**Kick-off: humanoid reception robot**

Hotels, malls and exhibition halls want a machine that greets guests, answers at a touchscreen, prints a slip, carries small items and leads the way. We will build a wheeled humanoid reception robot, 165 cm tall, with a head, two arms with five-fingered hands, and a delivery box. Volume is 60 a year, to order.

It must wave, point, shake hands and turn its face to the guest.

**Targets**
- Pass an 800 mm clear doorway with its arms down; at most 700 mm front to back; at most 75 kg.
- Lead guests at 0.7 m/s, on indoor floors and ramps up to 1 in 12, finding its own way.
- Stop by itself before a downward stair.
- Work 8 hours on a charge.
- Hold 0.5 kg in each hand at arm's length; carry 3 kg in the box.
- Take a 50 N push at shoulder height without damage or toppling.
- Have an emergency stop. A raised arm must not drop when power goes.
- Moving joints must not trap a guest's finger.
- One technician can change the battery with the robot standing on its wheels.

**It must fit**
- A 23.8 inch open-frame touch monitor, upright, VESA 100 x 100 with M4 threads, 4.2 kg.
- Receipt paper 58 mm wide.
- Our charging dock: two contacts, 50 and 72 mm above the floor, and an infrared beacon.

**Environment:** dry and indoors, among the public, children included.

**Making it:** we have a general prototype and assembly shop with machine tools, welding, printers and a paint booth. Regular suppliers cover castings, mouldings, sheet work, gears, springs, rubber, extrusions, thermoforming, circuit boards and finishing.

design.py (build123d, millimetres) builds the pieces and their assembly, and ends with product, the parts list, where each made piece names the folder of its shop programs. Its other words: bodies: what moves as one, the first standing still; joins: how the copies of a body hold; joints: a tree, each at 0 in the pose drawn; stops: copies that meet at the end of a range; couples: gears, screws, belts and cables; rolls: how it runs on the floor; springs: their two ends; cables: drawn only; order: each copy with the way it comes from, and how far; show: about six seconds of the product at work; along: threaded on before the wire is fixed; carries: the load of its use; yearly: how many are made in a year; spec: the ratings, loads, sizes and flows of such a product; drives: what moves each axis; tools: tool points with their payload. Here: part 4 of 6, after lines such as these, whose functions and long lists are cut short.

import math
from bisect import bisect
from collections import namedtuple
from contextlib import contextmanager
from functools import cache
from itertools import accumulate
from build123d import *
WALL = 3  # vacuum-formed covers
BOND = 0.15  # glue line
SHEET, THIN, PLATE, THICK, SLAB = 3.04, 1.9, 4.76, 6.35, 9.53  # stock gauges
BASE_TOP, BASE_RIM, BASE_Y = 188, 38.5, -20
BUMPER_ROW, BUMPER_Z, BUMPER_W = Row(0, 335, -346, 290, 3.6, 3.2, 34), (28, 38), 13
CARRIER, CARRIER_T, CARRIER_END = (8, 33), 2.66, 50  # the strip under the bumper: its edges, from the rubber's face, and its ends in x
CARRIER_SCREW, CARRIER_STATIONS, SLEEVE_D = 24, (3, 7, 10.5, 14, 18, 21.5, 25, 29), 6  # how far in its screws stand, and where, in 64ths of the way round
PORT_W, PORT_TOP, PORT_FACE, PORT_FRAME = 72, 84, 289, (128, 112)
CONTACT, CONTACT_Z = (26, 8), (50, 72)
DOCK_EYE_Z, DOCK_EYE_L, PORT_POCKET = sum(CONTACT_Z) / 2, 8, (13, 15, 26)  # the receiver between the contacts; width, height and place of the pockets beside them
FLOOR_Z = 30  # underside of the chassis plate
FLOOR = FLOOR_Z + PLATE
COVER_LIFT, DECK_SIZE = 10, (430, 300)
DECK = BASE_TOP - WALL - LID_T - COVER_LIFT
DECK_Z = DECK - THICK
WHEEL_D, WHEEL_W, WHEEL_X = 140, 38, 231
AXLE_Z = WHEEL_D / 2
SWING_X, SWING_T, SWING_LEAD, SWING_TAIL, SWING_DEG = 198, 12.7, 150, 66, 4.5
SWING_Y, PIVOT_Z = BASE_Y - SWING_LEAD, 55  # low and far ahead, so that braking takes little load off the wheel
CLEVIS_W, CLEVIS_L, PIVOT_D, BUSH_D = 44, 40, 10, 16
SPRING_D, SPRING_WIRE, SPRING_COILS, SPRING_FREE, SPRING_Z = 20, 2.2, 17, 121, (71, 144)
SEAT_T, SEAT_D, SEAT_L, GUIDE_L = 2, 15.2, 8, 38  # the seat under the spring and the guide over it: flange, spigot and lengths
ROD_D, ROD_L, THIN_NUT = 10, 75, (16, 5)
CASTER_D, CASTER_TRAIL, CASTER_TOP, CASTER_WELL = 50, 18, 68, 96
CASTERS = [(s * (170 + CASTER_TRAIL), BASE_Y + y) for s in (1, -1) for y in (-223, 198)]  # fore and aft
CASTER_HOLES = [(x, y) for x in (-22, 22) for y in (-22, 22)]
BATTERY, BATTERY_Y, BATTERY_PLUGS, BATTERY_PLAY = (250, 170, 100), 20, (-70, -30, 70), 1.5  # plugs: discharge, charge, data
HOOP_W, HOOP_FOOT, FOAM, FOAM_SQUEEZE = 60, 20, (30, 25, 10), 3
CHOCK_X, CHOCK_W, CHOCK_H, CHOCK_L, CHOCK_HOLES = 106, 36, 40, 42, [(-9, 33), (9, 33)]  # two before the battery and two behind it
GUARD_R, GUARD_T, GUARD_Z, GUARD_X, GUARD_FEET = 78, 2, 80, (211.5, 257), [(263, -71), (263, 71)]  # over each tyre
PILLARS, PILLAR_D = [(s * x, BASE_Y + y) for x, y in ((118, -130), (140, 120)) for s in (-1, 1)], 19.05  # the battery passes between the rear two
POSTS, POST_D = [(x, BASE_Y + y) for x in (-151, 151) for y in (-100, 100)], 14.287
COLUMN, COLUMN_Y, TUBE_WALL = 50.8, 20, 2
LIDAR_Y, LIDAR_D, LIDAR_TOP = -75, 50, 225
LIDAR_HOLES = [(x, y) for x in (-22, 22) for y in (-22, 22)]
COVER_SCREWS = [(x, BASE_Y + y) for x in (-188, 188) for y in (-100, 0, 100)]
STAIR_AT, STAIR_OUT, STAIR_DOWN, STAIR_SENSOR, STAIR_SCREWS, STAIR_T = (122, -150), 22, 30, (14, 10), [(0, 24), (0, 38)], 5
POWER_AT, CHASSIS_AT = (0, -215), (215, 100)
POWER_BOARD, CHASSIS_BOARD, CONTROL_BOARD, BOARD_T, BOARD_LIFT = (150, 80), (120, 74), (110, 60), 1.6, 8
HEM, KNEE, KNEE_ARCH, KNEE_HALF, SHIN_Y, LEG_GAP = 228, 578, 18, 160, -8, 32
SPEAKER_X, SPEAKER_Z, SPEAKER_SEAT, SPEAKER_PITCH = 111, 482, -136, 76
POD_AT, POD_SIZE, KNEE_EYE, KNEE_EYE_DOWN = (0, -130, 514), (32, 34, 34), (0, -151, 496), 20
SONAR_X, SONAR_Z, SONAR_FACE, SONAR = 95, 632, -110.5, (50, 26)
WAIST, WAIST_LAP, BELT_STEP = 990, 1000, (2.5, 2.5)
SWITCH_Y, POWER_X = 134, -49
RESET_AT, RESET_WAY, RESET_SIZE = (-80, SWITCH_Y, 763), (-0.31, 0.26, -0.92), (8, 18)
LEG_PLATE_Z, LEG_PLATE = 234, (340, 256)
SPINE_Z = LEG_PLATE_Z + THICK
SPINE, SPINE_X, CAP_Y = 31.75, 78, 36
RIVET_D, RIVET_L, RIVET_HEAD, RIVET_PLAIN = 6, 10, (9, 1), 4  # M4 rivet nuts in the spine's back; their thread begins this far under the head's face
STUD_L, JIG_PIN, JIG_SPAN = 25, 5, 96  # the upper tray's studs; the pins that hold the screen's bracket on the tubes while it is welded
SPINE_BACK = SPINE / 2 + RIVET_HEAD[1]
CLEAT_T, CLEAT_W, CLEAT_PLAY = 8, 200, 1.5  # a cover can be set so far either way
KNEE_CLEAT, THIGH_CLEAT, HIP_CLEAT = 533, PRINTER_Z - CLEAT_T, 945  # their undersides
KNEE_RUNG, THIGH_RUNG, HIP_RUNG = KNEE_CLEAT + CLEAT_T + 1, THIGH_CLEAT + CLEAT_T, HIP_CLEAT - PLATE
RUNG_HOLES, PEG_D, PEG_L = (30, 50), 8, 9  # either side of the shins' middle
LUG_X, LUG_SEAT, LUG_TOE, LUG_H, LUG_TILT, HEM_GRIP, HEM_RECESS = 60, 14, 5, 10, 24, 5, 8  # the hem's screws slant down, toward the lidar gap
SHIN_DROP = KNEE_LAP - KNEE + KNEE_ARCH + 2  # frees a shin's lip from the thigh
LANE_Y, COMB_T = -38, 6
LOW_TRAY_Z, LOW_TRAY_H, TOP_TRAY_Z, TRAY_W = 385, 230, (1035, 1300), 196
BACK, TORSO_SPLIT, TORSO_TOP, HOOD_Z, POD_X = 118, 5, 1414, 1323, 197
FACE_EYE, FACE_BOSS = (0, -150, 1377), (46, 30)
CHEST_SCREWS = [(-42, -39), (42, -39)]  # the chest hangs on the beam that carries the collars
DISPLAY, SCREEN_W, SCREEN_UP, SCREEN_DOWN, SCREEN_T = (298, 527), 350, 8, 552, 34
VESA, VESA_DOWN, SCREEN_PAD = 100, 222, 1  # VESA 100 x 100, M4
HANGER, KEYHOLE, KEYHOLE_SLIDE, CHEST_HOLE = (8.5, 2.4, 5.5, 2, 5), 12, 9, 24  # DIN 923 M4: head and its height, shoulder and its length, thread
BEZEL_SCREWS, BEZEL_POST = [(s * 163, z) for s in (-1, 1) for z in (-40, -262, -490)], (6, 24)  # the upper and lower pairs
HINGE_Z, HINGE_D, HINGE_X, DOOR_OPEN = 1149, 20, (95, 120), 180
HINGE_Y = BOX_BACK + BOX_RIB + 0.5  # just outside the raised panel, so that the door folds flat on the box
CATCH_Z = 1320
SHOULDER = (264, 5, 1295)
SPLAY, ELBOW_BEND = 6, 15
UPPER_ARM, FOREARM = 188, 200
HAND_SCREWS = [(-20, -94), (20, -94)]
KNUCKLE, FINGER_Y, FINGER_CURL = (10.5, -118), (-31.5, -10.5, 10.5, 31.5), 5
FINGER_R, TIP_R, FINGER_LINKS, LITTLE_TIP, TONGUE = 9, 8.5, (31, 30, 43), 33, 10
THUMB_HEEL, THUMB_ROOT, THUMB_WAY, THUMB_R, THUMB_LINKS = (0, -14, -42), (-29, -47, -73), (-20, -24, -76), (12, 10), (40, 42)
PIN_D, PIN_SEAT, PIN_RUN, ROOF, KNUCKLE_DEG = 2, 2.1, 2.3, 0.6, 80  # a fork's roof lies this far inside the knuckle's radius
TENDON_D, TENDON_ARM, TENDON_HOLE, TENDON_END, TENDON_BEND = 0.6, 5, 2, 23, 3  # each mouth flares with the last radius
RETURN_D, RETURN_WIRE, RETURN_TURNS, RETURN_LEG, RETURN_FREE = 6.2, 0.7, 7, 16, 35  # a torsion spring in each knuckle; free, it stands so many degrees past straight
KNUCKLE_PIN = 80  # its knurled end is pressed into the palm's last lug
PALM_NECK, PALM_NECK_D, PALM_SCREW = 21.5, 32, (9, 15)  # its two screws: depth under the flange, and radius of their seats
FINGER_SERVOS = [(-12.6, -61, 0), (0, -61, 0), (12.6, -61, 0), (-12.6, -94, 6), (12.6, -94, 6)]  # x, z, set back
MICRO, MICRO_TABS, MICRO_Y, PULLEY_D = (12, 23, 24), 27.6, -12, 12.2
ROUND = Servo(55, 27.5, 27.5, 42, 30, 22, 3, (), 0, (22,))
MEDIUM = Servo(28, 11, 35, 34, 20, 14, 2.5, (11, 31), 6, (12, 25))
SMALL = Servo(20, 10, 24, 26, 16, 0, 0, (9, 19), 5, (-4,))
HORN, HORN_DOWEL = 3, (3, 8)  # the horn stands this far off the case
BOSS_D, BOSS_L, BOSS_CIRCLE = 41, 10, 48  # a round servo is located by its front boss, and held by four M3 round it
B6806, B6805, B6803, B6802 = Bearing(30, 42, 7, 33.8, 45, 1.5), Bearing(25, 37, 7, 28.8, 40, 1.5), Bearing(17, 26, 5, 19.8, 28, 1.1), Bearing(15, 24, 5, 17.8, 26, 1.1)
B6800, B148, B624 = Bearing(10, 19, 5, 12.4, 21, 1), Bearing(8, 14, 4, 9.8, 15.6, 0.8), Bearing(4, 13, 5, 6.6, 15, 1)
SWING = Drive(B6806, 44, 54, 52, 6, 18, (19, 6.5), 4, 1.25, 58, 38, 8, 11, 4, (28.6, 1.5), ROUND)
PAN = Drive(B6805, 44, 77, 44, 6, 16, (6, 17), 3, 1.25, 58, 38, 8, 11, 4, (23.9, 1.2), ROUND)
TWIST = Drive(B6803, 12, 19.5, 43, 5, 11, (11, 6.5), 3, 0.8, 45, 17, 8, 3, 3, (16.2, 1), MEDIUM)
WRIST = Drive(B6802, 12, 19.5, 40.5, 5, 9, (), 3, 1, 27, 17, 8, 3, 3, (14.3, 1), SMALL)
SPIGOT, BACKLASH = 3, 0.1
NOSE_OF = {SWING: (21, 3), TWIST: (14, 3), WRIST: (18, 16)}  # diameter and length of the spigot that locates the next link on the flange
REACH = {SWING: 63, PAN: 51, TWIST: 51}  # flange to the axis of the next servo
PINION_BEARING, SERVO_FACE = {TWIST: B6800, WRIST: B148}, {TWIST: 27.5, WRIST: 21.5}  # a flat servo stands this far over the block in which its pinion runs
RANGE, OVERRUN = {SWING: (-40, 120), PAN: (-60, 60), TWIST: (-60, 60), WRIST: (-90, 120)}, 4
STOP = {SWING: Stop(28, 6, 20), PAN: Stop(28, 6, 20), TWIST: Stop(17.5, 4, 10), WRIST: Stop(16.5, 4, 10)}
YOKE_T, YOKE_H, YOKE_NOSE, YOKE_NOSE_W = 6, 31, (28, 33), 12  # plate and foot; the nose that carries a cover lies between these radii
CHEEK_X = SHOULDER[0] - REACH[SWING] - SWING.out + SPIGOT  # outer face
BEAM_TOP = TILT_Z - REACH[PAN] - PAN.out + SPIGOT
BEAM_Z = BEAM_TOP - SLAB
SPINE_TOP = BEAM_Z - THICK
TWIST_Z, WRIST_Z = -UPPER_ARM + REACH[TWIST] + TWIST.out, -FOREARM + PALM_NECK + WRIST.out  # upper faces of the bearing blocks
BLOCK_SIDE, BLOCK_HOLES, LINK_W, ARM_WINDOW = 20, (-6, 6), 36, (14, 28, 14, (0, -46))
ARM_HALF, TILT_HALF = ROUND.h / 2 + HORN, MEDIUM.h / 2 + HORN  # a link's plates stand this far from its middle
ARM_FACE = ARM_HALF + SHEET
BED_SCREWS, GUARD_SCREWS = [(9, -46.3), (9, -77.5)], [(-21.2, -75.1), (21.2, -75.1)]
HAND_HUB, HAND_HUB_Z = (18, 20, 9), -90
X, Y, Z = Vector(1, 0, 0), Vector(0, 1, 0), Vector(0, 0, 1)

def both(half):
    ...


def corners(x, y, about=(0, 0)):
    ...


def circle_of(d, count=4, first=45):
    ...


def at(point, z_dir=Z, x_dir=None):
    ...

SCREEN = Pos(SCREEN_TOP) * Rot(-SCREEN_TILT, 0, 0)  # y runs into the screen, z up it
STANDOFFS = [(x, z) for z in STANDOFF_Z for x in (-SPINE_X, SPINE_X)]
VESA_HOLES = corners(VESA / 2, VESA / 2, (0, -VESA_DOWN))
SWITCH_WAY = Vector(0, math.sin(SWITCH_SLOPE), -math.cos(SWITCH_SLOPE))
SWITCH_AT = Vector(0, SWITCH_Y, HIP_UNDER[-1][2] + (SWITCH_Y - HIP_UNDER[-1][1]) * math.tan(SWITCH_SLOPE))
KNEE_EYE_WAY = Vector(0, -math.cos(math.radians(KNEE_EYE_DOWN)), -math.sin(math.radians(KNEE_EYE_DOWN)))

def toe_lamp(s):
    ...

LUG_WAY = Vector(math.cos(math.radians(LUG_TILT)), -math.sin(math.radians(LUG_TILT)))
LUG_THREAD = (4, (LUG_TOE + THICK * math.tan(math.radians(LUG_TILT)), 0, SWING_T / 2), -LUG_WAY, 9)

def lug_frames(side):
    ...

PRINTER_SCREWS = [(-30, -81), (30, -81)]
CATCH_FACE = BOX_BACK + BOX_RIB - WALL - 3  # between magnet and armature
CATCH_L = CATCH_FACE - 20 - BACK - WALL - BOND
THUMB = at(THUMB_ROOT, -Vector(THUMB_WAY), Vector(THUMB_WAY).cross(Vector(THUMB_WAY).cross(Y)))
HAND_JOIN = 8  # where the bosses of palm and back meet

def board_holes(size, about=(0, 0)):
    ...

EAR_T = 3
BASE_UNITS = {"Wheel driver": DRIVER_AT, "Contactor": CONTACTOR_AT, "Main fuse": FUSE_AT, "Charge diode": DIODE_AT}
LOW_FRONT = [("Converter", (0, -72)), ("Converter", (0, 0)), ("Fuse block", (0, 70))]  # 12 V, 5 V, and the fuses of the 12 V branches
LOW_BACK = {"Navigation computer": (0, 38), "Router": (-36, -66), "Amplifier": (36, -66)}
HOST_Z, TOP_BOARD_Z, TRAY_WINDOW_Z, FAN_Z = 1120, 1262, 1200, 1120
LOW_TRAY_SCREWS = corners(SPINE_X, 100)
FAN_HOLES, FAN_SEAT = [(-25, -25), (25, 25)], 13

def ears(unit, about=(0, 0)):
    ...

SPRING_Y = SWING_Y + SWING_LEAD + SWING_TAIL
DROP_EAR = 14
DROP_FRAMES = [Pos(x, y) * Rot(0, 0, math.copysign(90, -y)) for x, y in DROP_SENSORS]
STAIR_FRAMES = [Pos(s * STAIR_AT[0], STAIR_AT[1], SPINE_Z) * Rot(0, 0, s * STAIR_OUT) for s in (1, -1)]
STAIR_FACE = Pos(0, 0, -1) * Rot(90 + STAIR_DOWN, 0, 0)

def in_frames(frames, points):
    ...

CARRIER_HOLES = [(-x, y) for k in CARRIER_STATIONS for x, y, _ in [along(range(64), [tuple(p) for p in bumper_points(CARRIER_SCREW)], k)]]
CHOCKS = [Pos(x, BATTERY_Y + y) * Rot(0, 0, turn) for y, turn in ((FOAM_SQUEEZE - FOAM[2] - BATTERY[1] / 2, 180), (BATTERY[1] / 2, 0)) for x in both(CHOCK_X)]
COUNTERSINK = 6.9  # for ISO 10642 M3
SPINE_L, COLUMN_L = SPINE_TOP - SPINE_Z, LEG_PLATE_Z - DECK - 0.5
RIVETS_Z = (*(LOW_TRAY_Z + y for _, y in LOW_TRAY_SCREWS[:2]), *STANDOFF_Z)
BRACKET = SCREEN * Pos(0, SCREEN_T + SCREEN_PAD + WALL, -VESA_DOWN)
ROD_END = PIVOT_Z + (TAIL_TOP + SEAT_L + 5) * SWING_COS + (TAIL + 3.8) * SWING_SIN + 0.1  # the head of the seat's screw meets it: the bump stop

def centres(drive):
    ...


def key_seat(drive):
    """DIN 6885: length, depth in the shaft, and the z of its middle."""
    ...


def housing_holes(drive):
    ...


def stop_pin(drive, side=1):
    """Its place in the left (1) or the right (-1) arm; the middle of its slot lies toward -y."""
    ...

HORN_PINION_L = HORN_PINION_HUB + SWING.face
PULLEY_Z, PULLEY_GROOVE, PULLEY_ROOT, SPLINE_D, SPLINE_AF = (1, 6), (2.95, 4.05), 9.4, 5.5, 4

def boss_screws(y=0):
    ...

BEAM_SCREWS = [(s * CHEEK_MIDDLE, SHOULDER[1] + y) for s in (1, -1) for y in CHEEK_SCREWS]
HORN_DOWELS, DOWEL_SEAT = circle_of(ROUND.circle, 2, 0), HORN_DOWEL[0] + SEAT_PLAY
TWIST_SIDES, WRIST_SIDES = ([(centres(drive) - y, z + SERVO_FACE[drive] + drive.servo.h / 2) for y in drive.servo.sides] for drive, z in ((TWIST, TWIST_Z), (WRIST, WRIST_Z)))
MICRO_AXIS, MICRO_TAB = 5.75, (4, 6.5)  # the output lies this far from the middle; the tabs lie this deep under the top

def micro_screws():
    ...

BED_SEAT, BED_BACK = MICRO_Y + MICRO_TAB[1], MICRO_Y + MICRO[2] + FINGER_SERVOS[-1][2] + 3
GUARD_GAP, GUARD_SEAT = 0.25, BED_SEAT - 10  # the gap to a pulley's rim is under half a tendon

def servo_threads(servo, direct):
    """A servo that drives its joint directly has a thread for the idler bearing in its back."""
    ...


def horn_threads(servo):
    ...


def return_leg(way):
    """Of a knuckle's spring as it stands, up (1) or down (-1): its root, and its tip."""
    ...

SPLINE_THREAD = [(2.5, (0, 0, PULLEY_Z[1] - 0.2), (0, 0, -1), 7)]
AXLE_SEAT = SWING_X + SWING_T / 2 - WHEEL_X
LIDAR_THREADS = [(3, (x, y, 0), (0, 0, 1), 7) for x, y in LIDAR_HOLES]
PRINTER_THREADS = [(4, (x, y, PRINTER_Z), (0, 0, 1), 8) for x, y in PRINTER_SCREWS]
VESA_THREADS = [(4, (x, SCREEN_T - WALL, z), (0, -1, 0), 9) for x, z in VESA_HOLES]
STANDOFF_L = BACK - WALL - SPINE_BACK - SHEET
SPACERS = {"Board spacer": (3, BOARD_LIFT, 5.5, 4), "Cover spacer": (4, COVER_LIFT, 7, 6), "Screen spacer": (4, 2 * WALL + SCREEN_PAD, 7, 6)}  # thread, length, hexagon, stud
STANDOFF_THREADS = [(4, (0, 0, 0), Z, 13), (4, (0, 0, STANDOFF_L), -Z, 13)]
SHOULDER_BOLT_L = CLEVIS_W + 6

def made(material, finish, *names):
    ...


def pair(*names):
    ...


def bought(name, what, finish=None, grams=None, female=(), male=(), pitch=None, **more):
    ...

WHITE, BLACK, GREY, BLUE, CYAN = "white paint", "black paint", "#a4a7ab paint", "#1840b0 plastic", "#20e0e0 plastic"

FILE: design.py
made("FR4", "green plastic", "Power board", "Chassis board", "Control board")

DARK, STEEL, ALLOY, BOARD = "black plastic", "zinc steel", "aluminium", "green plastic"
HUB_MOTOR, CASTER = "brushless hub motor 5.5 inch, 24 V 100 W, 5 Nm, with Hall sensors and encoder", "swivel caster 50 mm, 40 kg, ball raced"
bought("Hub motor stator", HUB_MOTOR, STEEL, 1100, male=[(12, (0, 0, AXLE_SEAT - SWING_T + 1), -Z, 15)])
bought("Hub motor wheel", HUB_MOTOR, "black rubber", 1000)
for part, finish, grams in (("plate", "blackened steel", 70), ("fork", "blackened steel", 70), ("wheel", DARK, 40)):
    bought(f"Caster {part}", CASTER, finish, grams)

# Size, watts, gearing, idle rpm, the Nm that it holds all day, the Nm at its current limit, grams, and whether it drives its joint directly.
Rating = namedtuple("Rating", "size watts ratio rpm torque peak grams direct")
SERVOS = {"Swing servo": Rating(ROUND, 18, 200, 16, 7.5, 12, 310, False), "Lift servo": Rating(ROUND, 18, 200, 16, 7.5, 12, 310, True), "Elbow servo": Rating(ROUND, 11, 200, 16, 4.5, 6, 260, True),
          "Pan servo": Rating(ROUND, 30, 10, 160, 1.5, 2.5, 220, False), "Twist servo": Rating(MEDIUM, 12, 350, 45, 1.4, 2.1, 92, False), "Tilt servo": Rating(MEDIUM, 12, 350, 45, 1.4, 2.1, 92, True),
          "Wrist servo": Rating(SMALL, 5, 290, 60, 0.35, 0.7, 40, False)}
MESH, FINGER_TORQUE = 0.96, (0.14, 0.25)  # what a spur pair passes on; Nm at a pulley, all day and at the limit
for name, (size, watts, ratio, rpm, torque, _, grams, direct) in SERVOS.items():
    horn = direct or size is ROUND
    build = "planetary, crossed-roller output for 900 N and 25 Nm of tilt" if size is ROUND else "with horn" if horn else "steel hexagon shaft"
    what = f"brushless RS-485 bus servo 24 V {watts} W, {torque} Nm continuous, {3 * torque:.1f} Nm at stall, {ratio}:1, {rpm} rpm idle, absolute output encoder, {build}"
    bought(name, what, DARK, grams, servo_threads(size, direct))
    bought(f"{name} output", what, "steel", grams // 10, horn_threads(size) if horn else ())
MICRO_SERVO = f"RS-485 micro bus servo 6 V 3 W, {FINGER_TORQUE[0]} Nm continuous, 0.44 Nm at stall, 360 degrees, metal gears, magnetic encoder"
bought("Finger servo", MICRO_SERVO, DARK, 18)
bought("Finger servo output", MICRO_SERVO, "brass", 1, SPLINE_THREAD)
bought("Hand hub", "servo bus hub with DC-DC converter, 24 V in, one 24 V socket and five of 6 V, limited to 3.5 A", BOARD, 7)
bought("Return spring", f"torsion spring {RETURN_WIRE} x {RETURN_D}, {RETURN_TURNS} turns, legs {RETURN_LEG}, 0.32 N mm a degree, free {RETURN_FREE} degrees past straight", "steel", 0.45, material="spring steel")
BEARINGS = {B6806: ("F6806", 27), B6805: ("F6805", 24), B6803: ("F6803", 9), B6802: ("F6802", 8), B6800: ("F6800", 6), B148: ("MF148", 2.2), B624: ("F624", 3.4)}
for b, (number, grams) in BEARINGS.items():
    for part, share in (("outer", 0.65), ("inner", 0.35)):
        bought(f"{number} {part} ring", f"flanged ball bearing {number}-2RS, {b.d} x {b.D} x {b.b}", "steel", grams * share, material="bearing steel 100Cr6")
for drive in (SWING, PAN, TWIST, WRIST):
    bought(f"Circlip {drive.bearing.d}", f"circlip DIN 471, {drive.bearing.d} x {drive.groove[1]}", "blackened steel", round(drive.bearing.d**2 / 300, 1), material="spring steel", flexible=True)
    bought(f"Key {drive.key}", f"parallel key DIN 6885 A, {drive.key} x {drive.key} x {key_seat(drive)[0]}", "steel", {3: 0.5, 4: 1.4}[drive.key], material="steel C45")

bought("Battery", "lithium-ion battery pack 25.9 V 25 Ah in an aluminium case, with protection board, thermistor and RS-485 gauge", "#2456a8 plastic", 4600)
bought("Battery foam", "self-adhesive foam pad {} x {} x {}".format(*FOAM), "black foam", 1, material="foam")
for name, what, finish, grams in (
        ("Wheel driver", "two-channel hub motor driver 24 V, 15 A a channel, RS-485; unpowered or not enabled, it shorts the phases", ALLOY, 430),
        ("Contactor", "DC contactor 40 A, coil 24 V 2 W with diode", DARK, 180), ("Charge diode", "ideal diode module 40 V 15 A, with a 10 A fuse", ALLOY, 40),
        ("Main fuse", "fuse 30 A 58 V in a covered holder", DARK, 40), ("Converter", "DC-DC converter 24 V in, 100 W, set to 12 or 5 V", ALLOY, 220),
        ("Fuse block", "covered fuse block 32 V with a minus bar, for seven mini blade fuses of 2 and 3 A", DARK, 90),
        ("Navigation computer", "fanless computer 12 V 15 W", ALLOY, 520), ("Router", "wireless router 5 V 2 W", "white plastic", 60),
        ("Amplifier", "audio amplifier 12 V, 2 x 10 W", ALLOY, 70), ("Android host", "cased Android computer 12 V 10 W", ALLOY, 260)):
    bought(name, what, finish, grams)
bought("Fan", "fan 60 x 15, 12 V 1.2 W", DARK, 40)
bought("Lidar", "lidar 360 degrees, 25 m, 5 V 2 W", DARK, 150, LIDAR_THREADS)
bought("Drop sensor", "infrared drop sensor 5 V 0.1 W; its open collector conducts while it sees the floor", DARK, 6)
bought("Stair sensor", "laser time-of-flight range sensor, class 1, beam 2 degrees, 5 V 0.2 W, 100 Hz; its open collector conducts while the floor is in range", DARK, 4)
bought("Dock receiver", "infrared receiver for a dock's beacon, three eyes, serial output, 5 V 0.05 W", DARK, 2)
for name in pair("safety edge"):
    bought(name, f"rubber safety edge with a clamping foot, {name.split()[0].lower()} half, 8.2 kohm end resistor, up to 24 V 10 mA", "black rubber", 220, material="rubber")
bought("Carrier sleeve", f"spacer sleeve 3.2 x {SLEEVE_D} x {FLOOR_Z - BUMPER_Z[0]}", ALLOY, 0.1, material="aluminium 6061-T6")
for name, grams in (("Front light strip", 50), ("Left light strip", 22), ("Right light strip", 22)):
    bought(name, "flexible LED strip in PVC, 12 x 5, 12 V 3 W", CYAN, grams, material="PVC")
bought("Head light strip", "flexible LED strip in PVC, 6 x 1.5, 12 V 0.5 W", BLUE, 4, material="PVC")
bought("Toe lamp", "indicator lamp 5 mm with collar and resistor, blue, 12 V 0.25 W", BLUE, 0.3)
bought("Shoulder lamp", "indicator lamp 3 mm with resistor, cyan, 12 V 0.25 W", CYAN, 0.1)
bought("Speaker", "loudspeaker 70 mm, 4 ohm 10 W", DARK, 150)
bought("Camera", "USB camera 1080p with M12 lens and an input for an electret microphone, 5 V 1 W", DARK, 20)
bought("Ultrasonic sensor", "ultrasonic range sensor 5 V 0.1 W, trigger and echo", "#8c8e92 plastic", 16, inside=DARK)
bought("Printer", "thermal receipt printer 58 mm, panel type, 12 V 10 W", "#b4b6ba plastic", 420, PRINTER_THREADS)
bought("Touchscreen", "open-frame touch monitor 23.8 inch, 12 V 22 W, VESA 100", "#1848d8 plastic", 4200, VESA_THREADS)
bought("Eye display", "USB LCD 7 inch, 5 V 2 W", CYAN, 150)
bought("USB hub", "self-powered USB hub board, four ports, 12 V in, 5 V 3 A out", BOARD, 10)
bought("Microphone array", "linear array of four microphones, USB 5 V 0.5 W", BOARD, 12)
bought("Touch sensor", "capacitive touch sensor 5 V 0.01 W, with a logic output", BOARD, 3)
bought("Fill light", "infrared LED lamp 15 mm with resistor, 12 V 0.5 W", "dark grey plastic", 4)
bought("Microphone", "electret microphone 6 mm, 2 V", ALLOY, 1)
MAGNET = "permanent holding magnet 25 x 20 with armature and ejector, 45 N; a pulse of 12 V 4 W lets it go"
bought("Door magnet", MAGNET, STEEL, 55)
bought("Door armature", MAGNET, STEEL, 11)
SWITCHES = {"Stop button": (22, 32, 18), "Power button": (19, 18, 3)}  # thread, head, height
for (name, (d, *_)), what, finish in zip(SWITCHES.items(), ("emergency stop switch 22 mm, two break contacts 24 V 3 A", "push button switch 19 mm, latching, 24 V 10 A"), ("red plastic", "steel")):
    bought(name, what, finish, 2 * d, male=[(d, (0, 0, 0), -Z, 16)], pitch=1)
    bought(f"{name} nut", f"panel nut M{d} x 1", STEEL, 4, [(d, (0, 0, 0), Z, 3)], pitch=1)
bought("Reset button", "push button switch 8 mm, momentary, 24 V 1 A", "dark grey plastic", 4)
for name, (m, length, across, stud) in SPACERS.items():
    bought(name, f"hexagon standoff M{m} x {length:.0f}, male and female", "brass", round(0.006 * across**2 * length, 1), [(m, (0, 0, length), -Z, min(length - 1.5, 12))], [(m, (0, 0, 0), -Z, stud)], material="brass C360")
bought("Box standoff", f"hexagon standoff M4 x {STANDOFF_L:.0f}, female at both ends", "brass", 36, STANDOFF_THREADS, material="brass C360")
bought("Hanger screw", f"shoulder screw DIN 923, M4 x {HANGER[3]}", STEEL, 1.8, male=[(4, (0, 0, 0), -Z, HANGER[4])], material="free-cutting steel 11SMnPb30")
bought("Grommet", f"rubber cable grommet for a {PAN.bore} mm hole", "black rubber", 0.3, material="rubber")
for name, drive in (("Lift", SWING), ("Elbow", TWIST)):
    bought(f"{name} cable bush", f"split rubber cable bush for a {drive.bore} mm bore", "black rubber", round(drive.bore / 25, 1), material="rubber")
bought("Rivet nut", f"rivet nut M4, flat head, {RIVET_D} x {RIVET_L}", STEEL, 1.4, [(4, (0, 0, RIVET_HEAD[1] - RIVET_PLAIN), -Z, RIVET_L + RIVET_HEAD[1] - RIVET_PLAIN)], material="cold-heading steel C10C")
for name, size in (("Twist spacer", MEDIUM), ("Wrist spacer", SMALL)):
    bought(name, f"spacer sleeve 3.2 x 7 x {ARM_HALF - size.w / 2:g}", ALLOY, round(0.08 * (ARM_HALF - size.w / 2), 1), material="aluminium 6061-T6")
bought("Shoulder bolt", "shoulder bolt ISO 7379, 10 x 50, M8", "blackened steel", 45, male=[(8, (0, 0, -SHOULDER_BOLT_L), -Z, 13)], material="alloy steel 42CrMo4")
bought("Knuckle pin", f"ground stainless pin {PIN_D} x {KNUCKLE_PIN}, knurled at one end", "steel", 2, material="stainless steel 304")
for name, length in (("Finger pin", 16), ("Thumb pin", 20)):
    bought(name, f"coiled roll pin ISO 8750, {PIN_D} x {length}", "steel", round(length / 55, 2), material="stainless steel 304")
for name, size in (("Horn dowel", HORN_DOWEL), ("Stop pin 6", STOP[SWING][1:]), ("Stop pin 4", STOP[TWIST][1:]), ("Hinge pin", (4, 40))):
    bought(name, "ISO2338 {}x{}".format(*size))
for name, what in (("Caster nut", "ISO7040 M6"), ("Pivot nut", "ISO7040 M8"), ("Axle nut", "ISO4032 M12"), ("Spring nut", f"ISO4035 M{ROD_D}"), ("Spring rod", f"ROD M{ROD_D}x{ROD_L}"),
                   ("Tray stud", f"ISO4026 M4x{STUD_L}"), ("Carrier screw", "ISO10642 M3x10")):
    bought(name, what)


# ================================================================ putting it together: every copy is placed in the order of assembly
# Machine screws and plain nuts are set with medium thread locker.
# "glue" is methacrylate between plastics, retaining compound on rings, bushes and pins, and tape or silicone that can be cut free on electric parts

PLACES, BODIES, ORDER = {}, {"frame": []}, []
JOINS, JOINTS, COUPLES, DRIVES, STOPS, SPRINGS, TOOLS, CABLES, WHEELS = ([] for _ in range(9))
HERE, FLIP = Location(), Rot(180, 0, 0)
SIDES = {1: "left", -1: "right"}
now = {"frame": HERE, "body": "frame", "steps": ORDER}


@contextmanager
def working(**change):
    before = dict(now)
    now.update(change)
    yield
    now.update(before)


def on(body=None, frame=HERE):
    """What follows belongs to this body, and is measured in this frame, within the present one."""
    return working(body=body or now["body"], frame=now["frame"] * frame)


def spot(point):
    return [round(v, 3) for v in (now["frame"] * Pos(point)).position]


def heading(way):
    return [round(v, 6) for v in (now["frame"] * Pos(Vector(way).normalized())).position - now["frame"].position]


def put(copies_, way=Z, travel=60):
    """It comes along "way"; a list of moves is a crooked way, from its place outward."""
    coming = {"path": [[round(v * Vector(move).length, 2) for v in heading(move)] for move in way]} if isinstance(way, list) else {"from": heading(way), "travel": travel}
    now["steps"].append({"put": copies_, **(coming if now["steps"] else {})})


@contextmanager
def bench(name, way=Z, travel=60):
    """What follows is built aside, and then put in as one."""
    steps = []
    with working(steps=steps):
        yield
    ORDER.append({"group": name, "steps": steps})
    put([f"@{name}"], way, travel)


def place(name, where=HERE, body=None):
    PLACES.setdefault(name, []).append(now["frame"] * where)
    BODIES.setdefault(body or now["body"], []).append(copy := f"{name}-{len(PLACES[name])}")
    return copy


def fit(name, where=HERE, way=Z, travel=60, **joins):
    """One copy, or one at each place of a list; glue=, weld= and press= name what they are joined to."""
    new = [place(name, w) for w in (where if isinstance(where, list) else [where])]
    put(new, way, travel)
    JOINS.extend([copy, other, how] for how, others in joins.items() for other in ([others] if isinstance(others, str) else others) for copy in new)
    return new if isinstance(where, list) else new[0]


CAP, BUTTON, TAPPING = "ISO4762", "ISO7380", "TAPPING"


def screws(kind, d, length, seats, way=Z, travel=None, path=None):
    """Their heads bear at the seats and look along "way"."""
    size = f"{'M' * (kind != TAPPING)}{d}x{length}"
    name = {CAP: "Cap screw", BUTTON: "Button screw", TAPPING: "Tapping screw"}[kind] + " " + size
    bought(name, f"{kind} {size}")
    return fit(name, [at(seat, way) for seat in seats], path or way, travel or length + 2)


def level(points, z):
    return [(x, y, z) for x, y in points]


def across(points, y):
    return [(x, y, z) for x, z in points]


def aside(points, x):
    return [(x, y, z) for y, z in points]


def hinge(body, axis, limits=None, point=(0, 0, 0), **more):
    """A body turns on the present one; the joint has its name."""
    JOINTS.append({"name": body, "type": "hinge", "on": now["body"], "moves": body, "at": spot(point), "axis": heading(axis), **({"range": list(limits)} if limits else {}), **more})


def driven(joint, by, rated, peak, speed):
    DRIVES.append({"joint": joint, "by": list(by), "rated": round(rated, 2), "peak": round(peak, 2), "speed": speed, "brake": False})


def torques(servo, drive=None):
    """Rated and peak, at the joint."""
    gain = drive.teeth / drive.pinion * MESH if drive else 1
    return SERVOS[servo].torque * gain, SERVOS[servo].peak * gain


def bearing(b, where, way, seat, shaft_body, travel=12):
    rings = [place(f"{BEARINGS[b][0]} {part} ring", where, body) for part, body in (("outer", None), ("inner", shaft_body))]
    put(rings, way, travel)
    JOINS.append([rings[0], seat, "glue"])
    return rings[1]


def board(name, size, way=Z):
    fit("Board spacer", [Pos(p) for p in board_holes(size)], way, 10)
    fit(name, Pos(0, 0, BOARD_LIFT), way, 30)
    screws(CAP, 3, 6, level(board_holes(size), BOARD_LIFT + BOARD_T))


def cased(name, about, screw_length):
    fit(name, Pos(about))
    screws(CAP, 3, screw_length, level(ears(name, about), EAR_T))


# ---------------------------------------------------------------- base


def caster(k, x, y):
    with on(frame=Pos(x, y, 0) * Rot(0, 0, 180 * (x < 0))):
        fork, wheel, axle = f"caster {k} swivel", f"caster {k} wheel", (-CASTER_TRAIL, 0, CASTER_D / 2)
        put([place("Caster plate"), place("Caster fork", HERE, fork), place("Caster wheel", at(axle, Y), wheel)], -Z, 80)
        hinge(fork, Z, point=(0, 0, CASTER_TOP - 6))
        with on(fork):
            hinge(wheel, Y, point=axle)
        screws(CAP, 6, 16, level(CASTER_HOLES, CASTER_TOP - 3), -Z)
        fit("Caster nut", [Pos(p) for p in level(CASTER_HOLES, CASTER_TOP + SHEET)], Z, 14)


def drive_wheel(s):
    arm, wheel, x = f"{SIDES[s]} suspension", f"{SIDES[s]} wheel", s * SWING_X
    with bench(arm, Z, 160), on(arm):
        lever = fit("Swing arm", at((x - SWING_T / 2, SWING_Y, PIVOT_Z), X, Y))
        fit("Pivot bush", at((x, SWING_Y, PIVOT_Z), X * s), X * s, 40, glue=lever)
        fit("Spring seat", Pos(x, SPRING_Y, SPRING_Z[0]) * FLIP)
        (bump,) = screws(CAP, 5, 16, [(x, SPRING_Y, SPRING_Z[0] - SEAT_T + SEAT_L)])
        with on(frame=at((s * WHEEL_X, BASE_Y, AXLE_Z), X * s, Y * s)):
            put(motor := [place("Hub motor stator"), place("Hub motor wheel", HERE, wheel)], Z, 40)
            fit("Axle nut", Pos(0, 0, AXLE_SEAT - SWING_T) * FLIP, -Z, 20)
        hinge(wheel, X, point=(s * WHEEL_X, BASE_Y, AXLE_Z))
    driven(wheel, motor, 5, 12, round(math.degrees(700 / AXLE_Z)))
    WHEELS.append([wheel, motor[1]])
    with on(frame=at((x + s * (CLEVIS_W / 2 + SHEET), SWING_Y, PIVOT_Z), X * s)):
        fit("Shoulder bolt", HERE, Z, SHOULDER_BOLT_L + 15)
        fit("Pivot nut", Pos(0, 0, -CLEVIS_W - 2 * SHEET) * FLIP, -Z, 15)
    # The arm swings as far down as up, 23 mm in all at the wheel, until its foot meets the chassis; the half that needs a dip in the floor isn't listed
    hinge(arm, X, (0, SWING_DEG), (x, SWING_Y, PIVOT_Z))
    spring = fit("Wheel spring", Pos(x, SPRING_Y, SPRING_Z[0]))
    SPRINGS.append({"copy": spring, "from": [arm, [x, SPRING_Y, SPRING_Z[0]]], "to": ["frame", [x, SPRING_Y, SPRING_Z[1]]]})
    STOPS.append({"joint": arm, "at": SWING_DEG, "between": [bump, f"Spring rod-{1 + (s < 0)}"]})


def spring_rod(s):
    """Screwed into the deck and locked by a nut. Two more nuts set the spring's preload, 5 mm either way."""
    with on(frame=Pos(s * SWING_X, SPRING_Y)):
        fit("Spring rod", Pos(0, 0, ROD_END + ROD_L), -Z, 20)
        for z in (DECK_Z - THIN_NUT[1], SPRING_Z[1] + SEAT_T + THIN_NUT[1], SPRING_Z[1] + SEAT_T):
            fit("Spring nut", Pos(0, 0, z), -Z, ROD_L)
        fit("Spring guide", Pos(0, 0, SPRING_Z[1]), -Z, ROD_L)


def bumper():
    """Each edge is wound on along the plate's rim. The carrier is screwed tight on sleeves, which set the squeeze of the rubber's foot."""
    for s, side in SIDES.items():
        now["steps"].append({"put": [place(f"{side.title()} safety edge")], "in_place": "wound"})
        holes, under = [(s * x, y) for x, y in CARRIER_HOLES], BUMPER_Z[0] - CARRIER_T
        fit("Carrier sleeve", [Pos(p) for p in level(holes, BUMPER_Z[0])], -Z, 10)
        fit(f"{side.title()} bumper carrier", Pos(0, 0, under), -Z, 20)
        fit("Carrier screw", [at(p, -Z) for p in level(holes, under + COUNTERSINK / 2 - 1.12 * 3)], -Z, 12)


def chocks(frames):
    new = fit("Battery chock", frames, Z, 50)
    screws(CAP, 4, 8, level(in_frames(frames, CHOCK_HOLES), SHEET))
    return new

def base():
    """For service the shins come off, the cover is unplugged and slides up the legs, and two hooks hang it from the knee rung. With the robot on its wheels,
    the battery is then unplugged, its two rear chocks are unscrewed, and it is pulled out backward, over the bumper."""
    chassis = fit("Chassis plate", Pos(0, 0, FLOOR_Z))
    fit("Caster bridge", [Pos(x, y, CASTER_TOP + SHEET) * FLIP for x, y in CASTERS], weld=chassis)
    fit("Clevis", [Pos(s * SWING_X, SWING_Y, FLOOR) for s in SIDES], weld=chassis)
    fit("Battery hoop", Pos(0, BATTERY_Y, FLOOR), weld=chassis)
    bumper()
    for k, (x, y) in enumerate(CASTERS, 1):
        caster(k, x, y)
    for s in SIDES:
        drive_wheel(s)
        with on(frame=Pos(0, BASE_Y) * Rot(0, 0, 90 - 90 * s)):
            fit("Wheel guard", HERE, Z, 120)
            screws(CAP, 3, 8, level(GUARD_FEET, FLOOR + EAR_T))
    with on(frame=Pos(0, 0, FLOOR)):
        for frame, chock in zip(CHOCKS, chocks(CHOCKS[:2])):
            fit("Battery foam", frame * Pos(0, 0, CHOCK_H - 2 - FOAM[1] / 2), Y, 10, glue=chock)
        for name, about in BASE_UNITS.items():
            cased(name, about, 8)
        for name, size, about in (("Power board", POWER_BOARD, POWER_AT), ("Chassis board", CHASSIS_BOARD, CHASSIS_AT)):
            with on(frame=Pos(about)):
                board(name, size)
        fit("Drop sensor", DROP_FRAMES)
        screws(CAP, 3, 6, level(in_frames(DROP_FRAMES, [(DROP_EAR, 0)]), 2))
        fit("Pillar", [Pos(p) for p in PILLARS], Z, 120)
    screws(BUTTON, 6, 16, level(PILLARS, FLOOR_Z), -Z)
    with bench("deck", Z, 120):
        fit("Deck", Pos(0, 0, DECK_Z))
        for s in SIDES:
            spring_rod(s)
        fit("Post", [Pos(p) for p in level(POSTS, DECK)])
        screws(CAP, 8, 20, level(POSTS, DECK_Z), -Z)
        fit("Lidar", Pos(0, LIDAR_Y, DECK))
        screws(CAP, 3, 10, [(x, LIDAR_Y + y, DECK_Z) for x, y in LIDAR_HOLES], -Z)
        fit("Cover spacer", [Pos(p) for p in level(COVER_SCREWS, DECK)])
    screws(CAP, 6, 16, level(PILLARS, DECK))
    with on(frame=Pos(0, 0, FLOOR)):
        fit("Battery", Pos(0, BATTERY_Y), [Y * 130, Z * 6, Y * 260])
        chocks(CHOCKS[2:])
    fit("Base lid", Pos(0, 0, DECK + COVER_LIFT))
    with bench("base cover", Z, 220):
        cover = fit("Base cover")
        for s, side in SIDES.items():
            fit(f"{side.title()} toe light", HERE, (0.4 * s, -1, 0.5), glue=cover)
            with on(frame=toe_lamp(s)):
                fit("Toe lamp", HERE, -Z, 20, glue=cover)
        fit("Port frame", HERE, (0, 1, 0.3), glue=cover)
        block = fit("Port block", HERE, Y, glue=cover)
        fit("Charge contact", [at((0, PORT_FACE - 1 + BOND, z), Y, X) for z in CONTACT_Z], Y, glue=block)
        fit("Dock receiver", at((0, PORT_FACE - 1, DOCK_EYE_Z), Y, X), Y, 15, glue=block)
    screws(BUTTON, 4, 12, level(COVER_SCREWS, BASE_TOP))


# ---------------------------------------------------------------- the hollow shaft drives


def shaft_in_bearings(name, b, length, seat, body, pin=None):
    """The bearing at the shaft's shoulder is pressed on aside; then the shaft slides into its seat, and the second follows. Both are pushed by their inner rings."""
    with bench(f"{body} shaft", Z, length + 35):
        with on(body):
            shaft = fit(name)
            if pin:
                fit(*pin, Z, 15, press=shaft)
        rings = [bearing(b, Pos(0, 0, length) * FLIP, -Z, seat, body, length + 35)]
    rings.append(bearing(b, HERE, -Z, seat, body, 35))
    JOINS.extend([shaft, ring_, "press"] for ring_ in rings)
    return shaft


def gear_on_shaft(drive, name):
    _, depth, middle = key_seat(drive)
    fit(f"Key {drive.key}", Pos(0, depth - drive.bearing.d / 2, middle), [Y * -4, Z * -20])
    wheel = fit(f"{name} gear", HERE, -Z, 28)
    fit(f"Circlip {drive.bearing.d}", Pos(0, 0, -drive.gap - drive.face), -Z, 8)
    return wheel


def geared(drive, body, pinion_, gear_):
    axes = [Vector(*next(j["axis"] for j in JOINTS if j["name"] == name)) for name in (body, f"{body} pinion")]
    COUPLES.append({"follows": f"{body} pinion", "drive": body, "ratio": -round(axes[0].dot(axes[1])) * drive.teeth / drive.pinion, "between": [pinion_, gear_]})


def horn_dowels(horn, face):
    """They are h8, and slide into the horn's H7 holes with retaining compound, so that no press loads the servo's bearing."""
    fit("Horn dowel", [Pos(p) for p in level(HORN_DOWELS, face + SHEET - HORN_DOWEL[1])], Z, 12, glue=horn)


def housed_drive(drive, name, servo, body, speed, base_plate, side=1):
    """The neck's and the shoulders' drives, on a plate of the frame."""
    under, y = SPIGOT - SLAB, centres(drive)
    seat = fit(f"{name} housing")
    screws(CAP, 4, 16, level(housing_holes(drive), under), -Z)
    fit("Stop pin 6", at((*stop_pin(drive, side), SPIGOT), -Z), -Z, 15, press=base_plate)
    with on(frame=Rot(0, 0, 90)):
        shaft_in_bearings(f"{name} shaft", drive.bearing, drive.length, seat, body)
        with on(body):
            wheel = gear_on_shaft(drive, name)
    output = at((0, y, SPIGOT - BOSS_L), -Z, X)
    put(motor := [place(servo, output * Rot(0, 0, 180 if drive is SWING else -90)), place(f"{servo} output", output, f"{body} pinion")], Z, 60)
    screws(CAP, 3, 16, level(boss_screws(y), under), -Z)
    with on(frame=output):
        hinge(f"{body} pinion", Z)
        with on(f"{body} pinion"):
            horn_dowels(motor[1], HORN)
            geared(drive, body, fit("Horn pinion", Pos(0, 0, HORN), Z, 20), wheel)
            screws(CAP, 3, 14, level(circle_of(ROUND.circle), HORN + HORN_PINION_L))
    driven(body, motor, *torques(servo, drive), speed)


def block_drive(drive, name, body, speed, side):
    """The twist's and the wrist's drives, in their block's frame. The servo finds its place on the pinion before the link's plates are screwed to it."""
    y, block, small = centres(drive), fit(f"{name} block"), f"{body} pinion"
    with on(frame=(frame := Pos(0, y, drive.length) * Rot(0, 180, 0))):
        hinge(small, Z, point=(0, 0, drive.length / 2))
        rings = [bearing(PINION_BEARING[drive], where, way, block, small) for where, way in ((HERE, -Z), (Pos(0, 0, drive.length) * FLIP, Z))]
    shaft_in_bearings(f"{name} shaft", drive.bearing, drive.length, block, body, ("Stop pin 4", at((*stop_pin(drive, side), drive.out), -Z)))
    with on(small, frame):
        pinion_ = fit(f"{name} pinion", HERE, Z, 30, glue=rings)
    with on(body):
        geared(drive, body, pinion_, gear_on_shaft(drive, name))
    face = Pos(0, y, -SERVO_FACE[drive]) * Rot(0, 0, 180)
    put(motor := [place(f"{name} servo", face), place(f"{name} servo output", face, small)], -Z, 30)
    driven(body, motor, *torques(f"{name} servo", drive), speed)


def servo_face(drive, size, horn_side):
    """Of a servo that stands over a shaft's flange with its axis along y, tail down."""
    return at((0, horn_side * size.h / 2, REACH[drive]), Y * horn_side, X * horn_side)


def yoked_servo(drive, name, body, turn, horn_side, speed):
    """On a shaft's flange. The servo's horn belongs to the next body, and stands at that body's angle."""
    face, shaft = servo_face(drive, ROUND, horn_side), BODIES[now["body"]][0]
    fit(f"{name} yoke", face * Pos(0, 0, YOKE_T - BOSS_L) * Rot(0, 180, 0))
    screws(CAP, drive.hole_d, 2 * drive.hole_d + 4, level(corners(*drive.holes), YOKE_T))
    fit(f"{name} cable bush", Pos(0, 0, NOSE_OF[drive][1]), Z, 10, press=shaft)
    with on(frame=face):
        put(motor := [place(f"{name} servo"), place(f"{name} servo output", Rot(0, 0, turn), body)], -Z, 45)
        screws(CAP, 3, 12, level(boss_screws(), YOKE_T - BOSS_L))
    driven(body, motor, *torques(f"{name} servo"), speed)
    return motor[1]


def horn_and_idler(size, horn, idler_plate, servo_body):
    """In a frame on the joint's axis, with the horn toward +z and the link along y."""
    face = size.h / 2 + HORN + SHEET
    if size is ROUND:
        horn_dowels(horn, face - SHEET)
    screws(BUTTON if size.horn_m > 2.5 else CAP, size.horn_m, 8, level(circle_of(size.circle), face))
    bearing(B624, Pos(0, 0, -face), -Z, idler_plate, servo_body)
    with on(servo_body):
        screws(BUTTON, 4, 12, [(0, 0, -face - B624.lip)], -Z)


# ---------------------------------------------------------------- spine and body covers

PAN_FRAME = Pos(0, 0, BEAM_TOP - SPIGOT)


def swing_frame(s):
    return at((s * (CHEEK_X - SPIGOT), *SHOULDER[1:]), X * s, Y * -s)


def tray_frames(z, thickness):
    """The front and the back of a tray; x or -x across, y up."""
    return at((0, SPINE_BACK, z), -Y, X), at((0, SPINE_BACK + thickness, z), Y, -X)


LOW_TRAY, TOP_TRAY = tray_frames(LOW_TRAY_Z, PLATE), tray_frames(0, SHEET)


def spine():
    with bench("spine", Z, 100):
        foot = fit("Leg plate", Pos(0, 0, LEG_PLATE_Z))
        tubes = fit("Spine tube", [Pos(s * SPINE_X, 0, SPINE_Z) for s in SIDES], weld=foot)
        fit("Column", Pos(0, COLUMN_Y, LEG_PLATE_Z - COLUMN_L), -Z, weld=foot)
        fit("Hem lug", lug_frames(-1) + lug_frames(1), weld=foot)
        knee, _, hip = (fit(name, Pos(0, 0, z), Z, SPINE_TOP - z + 20, weld=tubes) for name, z in (("Knee rung", KNEE_RUNG), ("Rung", THIGH_RUNG), ("Rung", HIP_RUNG)))
        for s, tube_ in zip(SIDES, tubes):
            fit("Spine cap", Pos(s * SPINE_X, 0, SPINE_TOP), weld=tube_)
        fit("Screen bracket", BRACKET, -Y, weld=tubes)
        for s, tube_ in zip(SIDES, tubes):
            fit("Rivet nut", [at((s * SPINE_X, SPINE / 2, z), Y) for z in RIVETS_Z], Y, 20, crimp=tube_)
        for rung_, z in ((knee, KNEE_RUNG + SHEET), (hip, HIP_RUNG - COMB_T)):
            fit("Cable comb", Pos(0, 0, z), -Y, glue=rung_)
    screws(CAP, 8, 20, level(POSTS, SPINE_Z))
    for frame in STAIR_FRAMES:
        with on(frame=frame):
            seat = fit("Stair seat")
            screws(CAP, 3, 10, level(STAIR_SCREWS, STAIR_T))
            fit("Stair sensor", STAIR_FACE, -Y, 20, glue=seat)
    front, back = LOW_TRAY
    with bench("lower tray", Y, 120):
        fit("Lower tray", front * Pos(0, 0, -PLATE))
        for frame, units in ((front, LOW_FRONT), (back, [(name, (-x, y)) for name, (x, y) in LOW_BACK.items()])):
            with on(frame=frame):
                for name, about in units:
                    cased(name, about, 6)
    with on(frame=back):
        screws(BUTTON, 4, 16, level(LOW_TRAY_SCREWS, 0))
    with bench("shoulders", Z, 200):
        with bench("beam"):
            beam = fit("Shoulder beam", Pos(0, 0, BEAM_Z))
            with on(frame=PAN_FRAME):
                hinge("head pan", Z, RANGE[PAN], (0, 0, PAN.length / 2))
                housed_drive(PAN, "Neck", "Pan servo", "head pan", 60, beam)
        for s, side in SIDES.items():
            hinge(f"{side} shoulder swing", -X, RANGE[SWING], (s * (CHEEK_X + SWING.length / 2), *SHOULDER[1:]))
            with bench(f"{side} cheek", X * s, 80), on(frame=swing_frame(s)):
                cheek = fit("Shoulder cheek", Pos(0, 0, SPIGOT - SLAB))
                housed_drive(SWING, "Shoulder", "Swing servo", f"{side} shoulder swing", 45, cheek, s)
        screws(CAP, 5, 20, level(BEAM_SCREWS, BEAM_TOP))
    screws(CAP, 6, 16, level(corners(SPINE_X, CAP_Y), BEAM_TOP))


def thigh_screws(side):
    """The lower two go up through the knee rung's holes, and the upper two down through the waist."""
    seats = [(x, SHIN_Y + side * RUNG_HOLES[1]) for x in both(RUNG_HOLES[0])]
    screws(CAP, 4, 12, level(seats, THIGH_CLEAT), -Z, THIGH_CLEAT - KNEE_CLEAT + 20)
    screws(CAP, 4, 12, level(seats, HIP_CLEAT + CLEAT_T), Z, WAIST_LAP - HIP_CLEAT + 20)


def thighs():
    with bench("thigh front", -Y, 200):
        cover = fit("Thigh front")
        for piece in ("Printer cleat", "Front hip cleat"):
            fit(piece, HERE, Y, glue=cover)
        fit("Printer", HERE, -Y, 90)
        screws(CAP, 4, 14, level(PRINTER_SCREWS, THIGH_CLEAT), -Z)
        fit("Ultrasonic sensor", [at((s * SONAR_X, SONAR_FACE, SONAR_Z), -Y, X) for s in SIDES], -Y, glue=cover)
    thigh_screws(-1)
    with bench("thigh back", Y, 200):
        cover = fit("Thigh back")
        for piece in ("Thigh cleat", "Back hip cleat", *pair("thigh lap", "hip lap")):
            fit(piece, HERE, -Y, glue=cover)
        for name, x in zip(SWITCHES, (0, POWER_X)):
            with on(frame=at(SWITCH_AT + X * x, SWITCH_WAY, X)):
                fit(name, HERE, Z, 40)
                fit(f"{name} nut", Pos(0, 0, -WALL) * FLIP, -Z, 34)
        fit("Reset button", at(RESET_AT, RESET_WAY) * Pos(0, 0, 2.5), RESET_WAY, 25, glue=cover)
    thigh_screws(1)


def shins():
    """Each half is pushed up into the thigh and the knee rung, and comes off again by the two screws under its hem."""
    about = Pos(0, 2 * SHIN_Y) * Rot(0, 0, 180)
    for side, name in ((-1, "front"), (1, "back")):
        with bench(f"shin {name}", [-Z * SHIN_DROP, Y * side * 220]):
            cover = fit(f"Shin {name}")
            for strip in (["Front light strip"] if side < 0 else pair("light strip")):
                fit(strip, HERE, Y * side, 200, glue=cover)
            for s, hand_ in SIDES.items():
                fit(f"{hand_.title()} shin panel", about if side > 0 else HERE, X * -s * side, glue=cover)
            if side > 0:
                fit("Shin lap", [HERE, about], -Y, glue=cover)
            else:
                for s, hand_ in SIDES.items():
                    fit(f"{hand_.title()} speaker ring", HERE, Y, glue=cover)
                    fit("Speaker", at((s * SPEAKER_X, SPEAKER_SEAT, SPEAKER_Z), Y, X), Y)
                    screws(TAPPING, 2.9, 9.5, [(s * SPEAKER_X, SPEAKER_SEAT + 2, SPEAKER_Z + z) for z in both(SPEAKER_PITCH / 2)], Y)
                pod = fit("Knee pod", HERE, -Y, glue=cover)
                fit("Camera", at(KNEE_EYE, KNEE_EYE_WAY, X), -KNEE_EYE_WAY, 45, glue=pod)
            for piece in ("hem cleat", "knee cleat"):
                fit(f"{name.title()} {piece}", HERE, Y * -side, glue=cover)
        for frame in lug_frames(side):
            with on(frame=frame):
                screws(CAP, 4, 12, [Vector(LUG_THREAD[1]) + LUG_WAY * HEM_GRIP], LUG_WAY, 120)


def torso():
    """For service the box comes off whole, by four screws behind its door, and then the torso's back by two more. The screen's two screws lie below the upper tray."""
    with bench("torso front", -Y, 220):
        cover = fit("Torso front")
        boss = fit("Face boss", HERE, -Y, glue=cover)
        fit("Camera", at(FACE_EYE, -Y, X), Y, 45, glue=boss)
        fit("Chest cleat", HERE, Y, 150, glue=cover)
        for name in pair("shoulder pad"):
            fit(name, glue=cover)
    screws(CAP, 4, 16, level(CHEST_SCREWS, BEAM_TOP + CLEAT_T), Z, 80)  # down through the neck's opening, once the cover is set true to the collars
    with on(frame=SCREEN):
        face, upper, lower = SCREEN_T + SCREEN_PAD + WALL, VESA_HOLES[1::2], VESA_HOLES[::2]
        with bench("screen", [X * KEYHOLE_SLIDE, Vector(0, -80, -20)]):
            bezel = fit("Screen bezel", Rot(90, 0, 0))
            fit("Touchscreen", HERE, Y, glue=bezel)
            fit("Bezel post", [at(p, Y, X) for p in across(BEZEL_SCREWS, BOND)], Y, glue=bezel)
            fit("Screen spacer", [at(p, Y, X) for p in across(VESA_HOLES, SCREEN_T - WALL)], Y, 10)
            fit("Screen pad", at((0, SCREEN_T, -VESA_DOWN), Y, X), Y, glue=fit("Screen back", HERE, Y))
            screws(TAPPING, 2.2, 9.5, across(BEZEL_SCREWS, SCREEN_T + 0.1), Y)  # the flat of the back forms a little thick
            fit("Hanger screw", [at(p, Y, X) for p in across(upper, face)], Y, 10)
        screws(BUTTON, 4, 6, across(lower, face + THIN), Y)
    front, back = TOP_TRAY
    fit("Tray stud", [at(p, Y, X) for p in across(STANDOFFS, SPINE / 2 - RIVET_L + STUD_L)], Y, 15)
    with bench("upper tray", Y, 120):
        fit("Upper tray", front * Pos(0, 0, -SHEET))
        with on(frame=front):
            fit("Fan", Pos(0, FAN_Z, 0))
            screws(CAP, 3, 16, [(x, FAN_Z + y, FAN_SEAT) for x, y in FAN_HOLES])
        with on(frame=back):
            fit("Board spacer", [Pos(p) for p in ears("Android host", (0, HOST_Z))], Z, 10)  # the fan blows through the tray, and out under the host
            with on(frame=Pos(0, 0, BOARD_LIFT)):
                cased("Android host", (0, HOST_Z), 8)
            with on(frame=Pos(0, TOP_BOARD_Z, 0)):
                board("Control board", CONTROL_BOARD)
    fit("Box standoff", [at(p, Y, X) for p in across(STANDOFFS, SPINE_BACK + SHEET)], Y)
    with bench("torso back", Y, 200):
        cover = fit("Torso back")
        for piece in pair("torso lap"):
            fit(piece, HERE, -Y, glue=cover)
    screws(BUTTON, 4, 12, across(STANDOFFS[:2], BACK), Y)
    with bench("box wall", Y):
        wall = fit("Box wall", at((0, BACK + WALL, 0), -Y, X))
        with on(frame=at((0, BACK + WALL + BOND, CATCH_Z), Y, X)):
            post = fit("Catch post", glue=wall)
            fit("Door magnet", Pos(0, 0, CATCH_L + 20), glue=post)
    screws(BUTTON, 4, 12, across(STANDOFFS[2:], BACK + WALL), Y)
    axis = Pos(0, HINGE_Y, HINGE_Z)
    with bench("box", Y, 120):
        tub = fit("Box tub")
        with bench("door", -Y, 110):
            with on("door"):
                door = fit("Box door")
                fit("Hinge barrel", axis, -Y, glue=door)
                fit("Door armature", at((0, CATCH_FACE, CATCH_Z), -Y), -Y, glue=door)
            for s in SIDES:
                knuckle = fit("Hinge knuckle", axis * Pos(s * sum(HINGE_X) / 2, 0, 0), -Z, glue=tub)
                fit("Hinge pin", axis * at((s * HINGE_X[1], 0, 0), X * -s), X * s, 45, glue=knuckle)
    JOINS.append([tub, wall, "glue"])
    hinge("door", -X, (0, DOOR_OPEN), axis.position, holds_by="hand")  # the magnet holds it shut, also without power; open, it hangs down
    STOPS.append({"joint": "door", "at": DOOR_OPEN, "between": [door, tub]})


# ---------------------------------------------------------------- arms


FINGERS = ("index", "middle", "ring", "little", "thumb")


def knuckle_frames(s):
    thumb = Plane(THUMB)
    origin, z_dir, x_dir = (Vector(s * v.X, v.Y, v.Z) for v in (thumb.origin, thumb.z_dir, thumb.x_dir))
    return [Pos(s * KNUCKLE[0], y, KNUCKLE[1]) * Rot(0, 0, 90 - 90 * s) for y in FINGER_Y] + [at(origin, z_dir, x_dir)]


def finger_links(name):
    """The piece, the length and the knuckle's radius of each link."""
    if name == "thumb":
        return list(zip(("Thumb root", "Thumb tip"), THUMB_LINKS, THUMB_R))
    return list(zip(("Finger root", "Finger middle", "Little fingertip" if name == "little" else "Fingertip"), FINGER_LINKS, (FINGER_R, FINGER_R, TIP_R)))


def return_spring(link):
    """Its upper leg goes into the fork's roof; the link's tongue then slides over its coil."""
    (_, upper), (_, lower) = return_leg(1), return_leg(-1)
    SPRINGS.append({"copy": fit("Return spring", HERE, -Z, 30), "from": [now["body"], spot(upper)], "to": [link, spot(lower)]})


def finger(name, links):
    """From the knuckle's frame outward."""
    frame, body, last, curl = HERE, None, None, Rot(0, FINGER_CURL, 0)
    for k, (piece, length, _) in enumerate(links, 1):
        with on(body, frame):
            hinge(f"{name} {k}", Y, (-FINGER_CURL, KNUCKLE_DEG - FINGER_CURL))
            if last:
                return_spring(f"{name} {k}")
            with on(f"{name} {k}"):
                link = fit(piece, curl, -Z, 30)
            if last:
                fit("Finger pin", at((0, -8, 0), Y), Y, 20, press=last)
        frame, body, last = frame * curl * Pos(0, 0, -length), f"{name} {k}", link


TENDON_R, TENDON_WOUND = (PULLEY_ROOT + TENDON_D) / 2, 60  # degrees on the pulley as it stands
GUIDE = Vector(0, -10, FINGER_SERVOS[-1][1] - MICRO[1] / 2)


def pulley_turn(links):
    """Degrees that close a finger: across each knuckle the tendon is a chord between the mouths of its two holes."""
    chord = lambda mouth, bend: 2 * math.hypot(TENDON_ARM, mouth) * math.sin(math.atan2(mouth, TENDON_ARM) - math.radians(bend / 2))
    return round(math.degrees(sum(chord(r - ROOF, 0) - chord(r - ROOF, KNUCKLE_DEG) for *_, r in links) / TENDON_R))


def pulley_frame(servo):
    """Turned so that the tendon leaves for the guide where it has come so far round from the knot."""
    toward = (servo.inverse() * Pos(GUIDE)).position
    leaves = math.atan2(toward.Y, toward.X) + math.acos(TENDON_R / math.hypot(toward.X, toward.Y))
    return servo * Rot(0, 0, round(math.degrees(leaves)) + TENDON_WOUND - 90)


def thumb_mouth(knuckle, depth):
    """A point of the hole for the thumb's tendon, so far into the palm."""
    heel = Vector(THUMB_HEEL) - knuckle.position
    return (knuckle * Pos(-TENDON_ARM, 0, THUMB_R[0] - ROOF)).position + heel.normalized() * depth


def hand(s):
    """In the frame of the cuff's upper edge. A finger comes off when the knuckle pin is driven out from the thumb's side, and a link by its roll pin."""
    side, title = SIDES[s], SIDES[s].title()
    palm = fit(f"{title} palm")
    for name, frame in zip(FINGERS, knuckle_frames(s)):
        with on(frame=frame):
            return_spring(f"{side} {name} 1")
            with bench(f"{side} {name}", -Z, 30):
                finger(f"{side} {name}", finger_links(name))
    fit("Knuckle pin", at((s * KNUCKLE[0], -KNUCKLE_PIN / 2, KNUCKLE[1]), Y), Y, KNUCKLE_PIN + 5, press=palm)
    with on(frame=knuckle_frames(s)[-1]):
        fit("Thumb pin", at((0, -10, 0), Y), -Y, 25, press=palm)
    with bench(f"{side} hand back", X * s, 40):
        back = fit(f"{title} hand back")
        fit(f"{title} hand key", HERE, X * s, glue=back)
    screws(TAPPING, 2.2, 9.5, aside(HAND_SCREWS, s * (HAND_JOIN - 3)), X * -s)
    for piece in ("wrist band", "cuff"):
        fit(f"{title} {piece}", glue=palm)


def finger_servo_frames():
    return [at((x, MICRO_Y + back, z - MICRO_AXIS), -Y, X) for x, z, back in FINGER_SERVOS]


def forearm(s):
    """In the frame of the elbow, as bent."""
    side = SIDES[s]
    wrist, block_frame = f"{side} wrist", at((0, 0, WRIST_Z), -Z, -X)
    hinge(wrist, Z * s, RANGE[WRIST], (0, 0, WRIST_Z - WRIST.length / 2))
    with on(frame=block_frame):
        block_drive(WRIST, "Wrist", wrist, 90, s)
    with bench(f"{side} servo bed", Z, 40):
        bed = fit("Servo bed")
        motors = []
        for name, frame in zip(FINGERS, finger_servo_frames()):
            put(motor := [place("Finger servo", frame), place("Finger servo output", pulley_frame(frame), f"{side} {name}")], -Y, 30)
            motors.append(motor)
        screws(TAPPING, 2.2, 9.5, [(x, y + MICRO_TAB[0], z) for x, y, z in micro_screws()], -Y)
        for name, frame, motor in zip(FINGERS, finger_servo_frames(), motors):
            links = finger_links(name)
            ratio = KNUCKLE_DEG / pulley_turn(links)
            with on(frame=pulley_frame(frame)):
                hinge(f"{side} {name}", Z, (-math.floor(FINGER_CURL / ratio), math.floor((KNUCKLE_DEG - FINGER_CURL) / ratio)))
                with on(f"{side} {name}"):
                    fit("Tendon pulley", HERE, Z, 10)
                    screws(BUTTON, 2.5, 6, [(0, 0, PULLEY_Z[1])])
            driven(f"{side} {name}", motor, *FINGER_TORQUE, 300)
            # The tendon sets the sum of a finger's knuckles, and their like springs share it out: 65, 50 and 35 degrees for a mean of 50. They are listed as bending alike
            COUPLES.extend({"follows": f"{side} {name} {k}", "drive": f"{side} {name}", "ratio": ratio, "cable": True} for k in range(1, len(links) + 1))
        fit("Pulley guard", HERE, -Y, 20)
        screws(TAPPING, 2.2, 16, across(GUARD_SCREWS, GUARD_SEAT), -Y)
        fit("Hand hub", at((0, BED_BACK + BOND, HAND_HUB_Z), Y, X), Y, glue=bed)
    for k, piece in ((1, "Forearm horn plate"), (-1, "Forearm idler plate")):
        fit("Wrist spacer", [at(p, X * k) for p in aside(WRIST_SIDES, k * SMALL.w / 2)], X * k, 20)
        link = fit(piece, at((k * ARM_HALF, 0, 0), X * k, Y * k), X * k, 30)
        screws(BUTTON, 3, 8, [(k * ARM_FACE, y, WRIST_Z - WRIST.length / 2) for y in BLOCK_HOLES], X * k)
        screws(BUTTON, 3, 25, aside(WRIST_SIDES, k * ARM_FACE), X * k)
        screws(TAPPING, 2.9, 9.5, aside(BED_SCREWS, k * ARM_FACE), X * k)
    # The hand comes off by these two screws, once the covers are off and its tendons are unhooked from their pulleys.
    with on(wrist, Pos(0, 0, -FOREARM)):
        with bench(f"{side} hand", -Z, 40):
            hand(s)
        for k in (1, -1):
            screws(BUTTON, 3, 10, [(0, k * PALM_SCREW[1], PALM_NECK - PALM_SCREW[0])], Y * k)
    return link

def upper_arm(s):
    """In the frame of the lift axis, as splayed."""
    twist = f"{SIDES[s]} arm twist"
    hinge(twist, Z * s, RANGE[TWIST], (0, 0, TWIST_Z - TWIST.length / 2))
    with on(frame=at((0, 0, TWIST_Z), -Z, Y * s)):
        block_drive(TWIST, "Twist", twist, 60, s)
        with on(twist, Pos(0, 0, TWIST.out)):
            horn = yoked_servo(TWIST, "Elbow", f"{SIDES[s]} elbow", -ELBOW_BEND, s, 60)
    sides = [(s * x, z) for x, z in TWIST_SIDES]
    for k, piece in ((-1, "Arm horn plate"), (1, "Arm idler plate")):
        fit("Twist spacer", [at(p, Y * k) for p in across(sides, k * MEDIUM.w / 2)], Y * k, 20)
        link = fit(piece, at((0, k * ARM_HALF + (k + s) * SHEET / 2, 0), Y * -s, X * s), Y * k, 30)
        screws(BUTTON, 3, 8, [(x, k * ARM_FACE, TWIST_Z - TWIST.length / 2) for x in BLOCK_HOLES], Y * k)
        screws(BUTTON, 3, 20, across(sides, k * ARM_FACE), Y * k)
    return link, horn


def arm_frame(s):
    return Pos(s * SHOULDER[0], *SHOULDER[1:]) * Rot(0, -s * SPLAY, 0)


ELBOW, BENT = Pos(0, 0, -UPPER_ARM), Rot(-ELBOW_BEND, 0, 0)
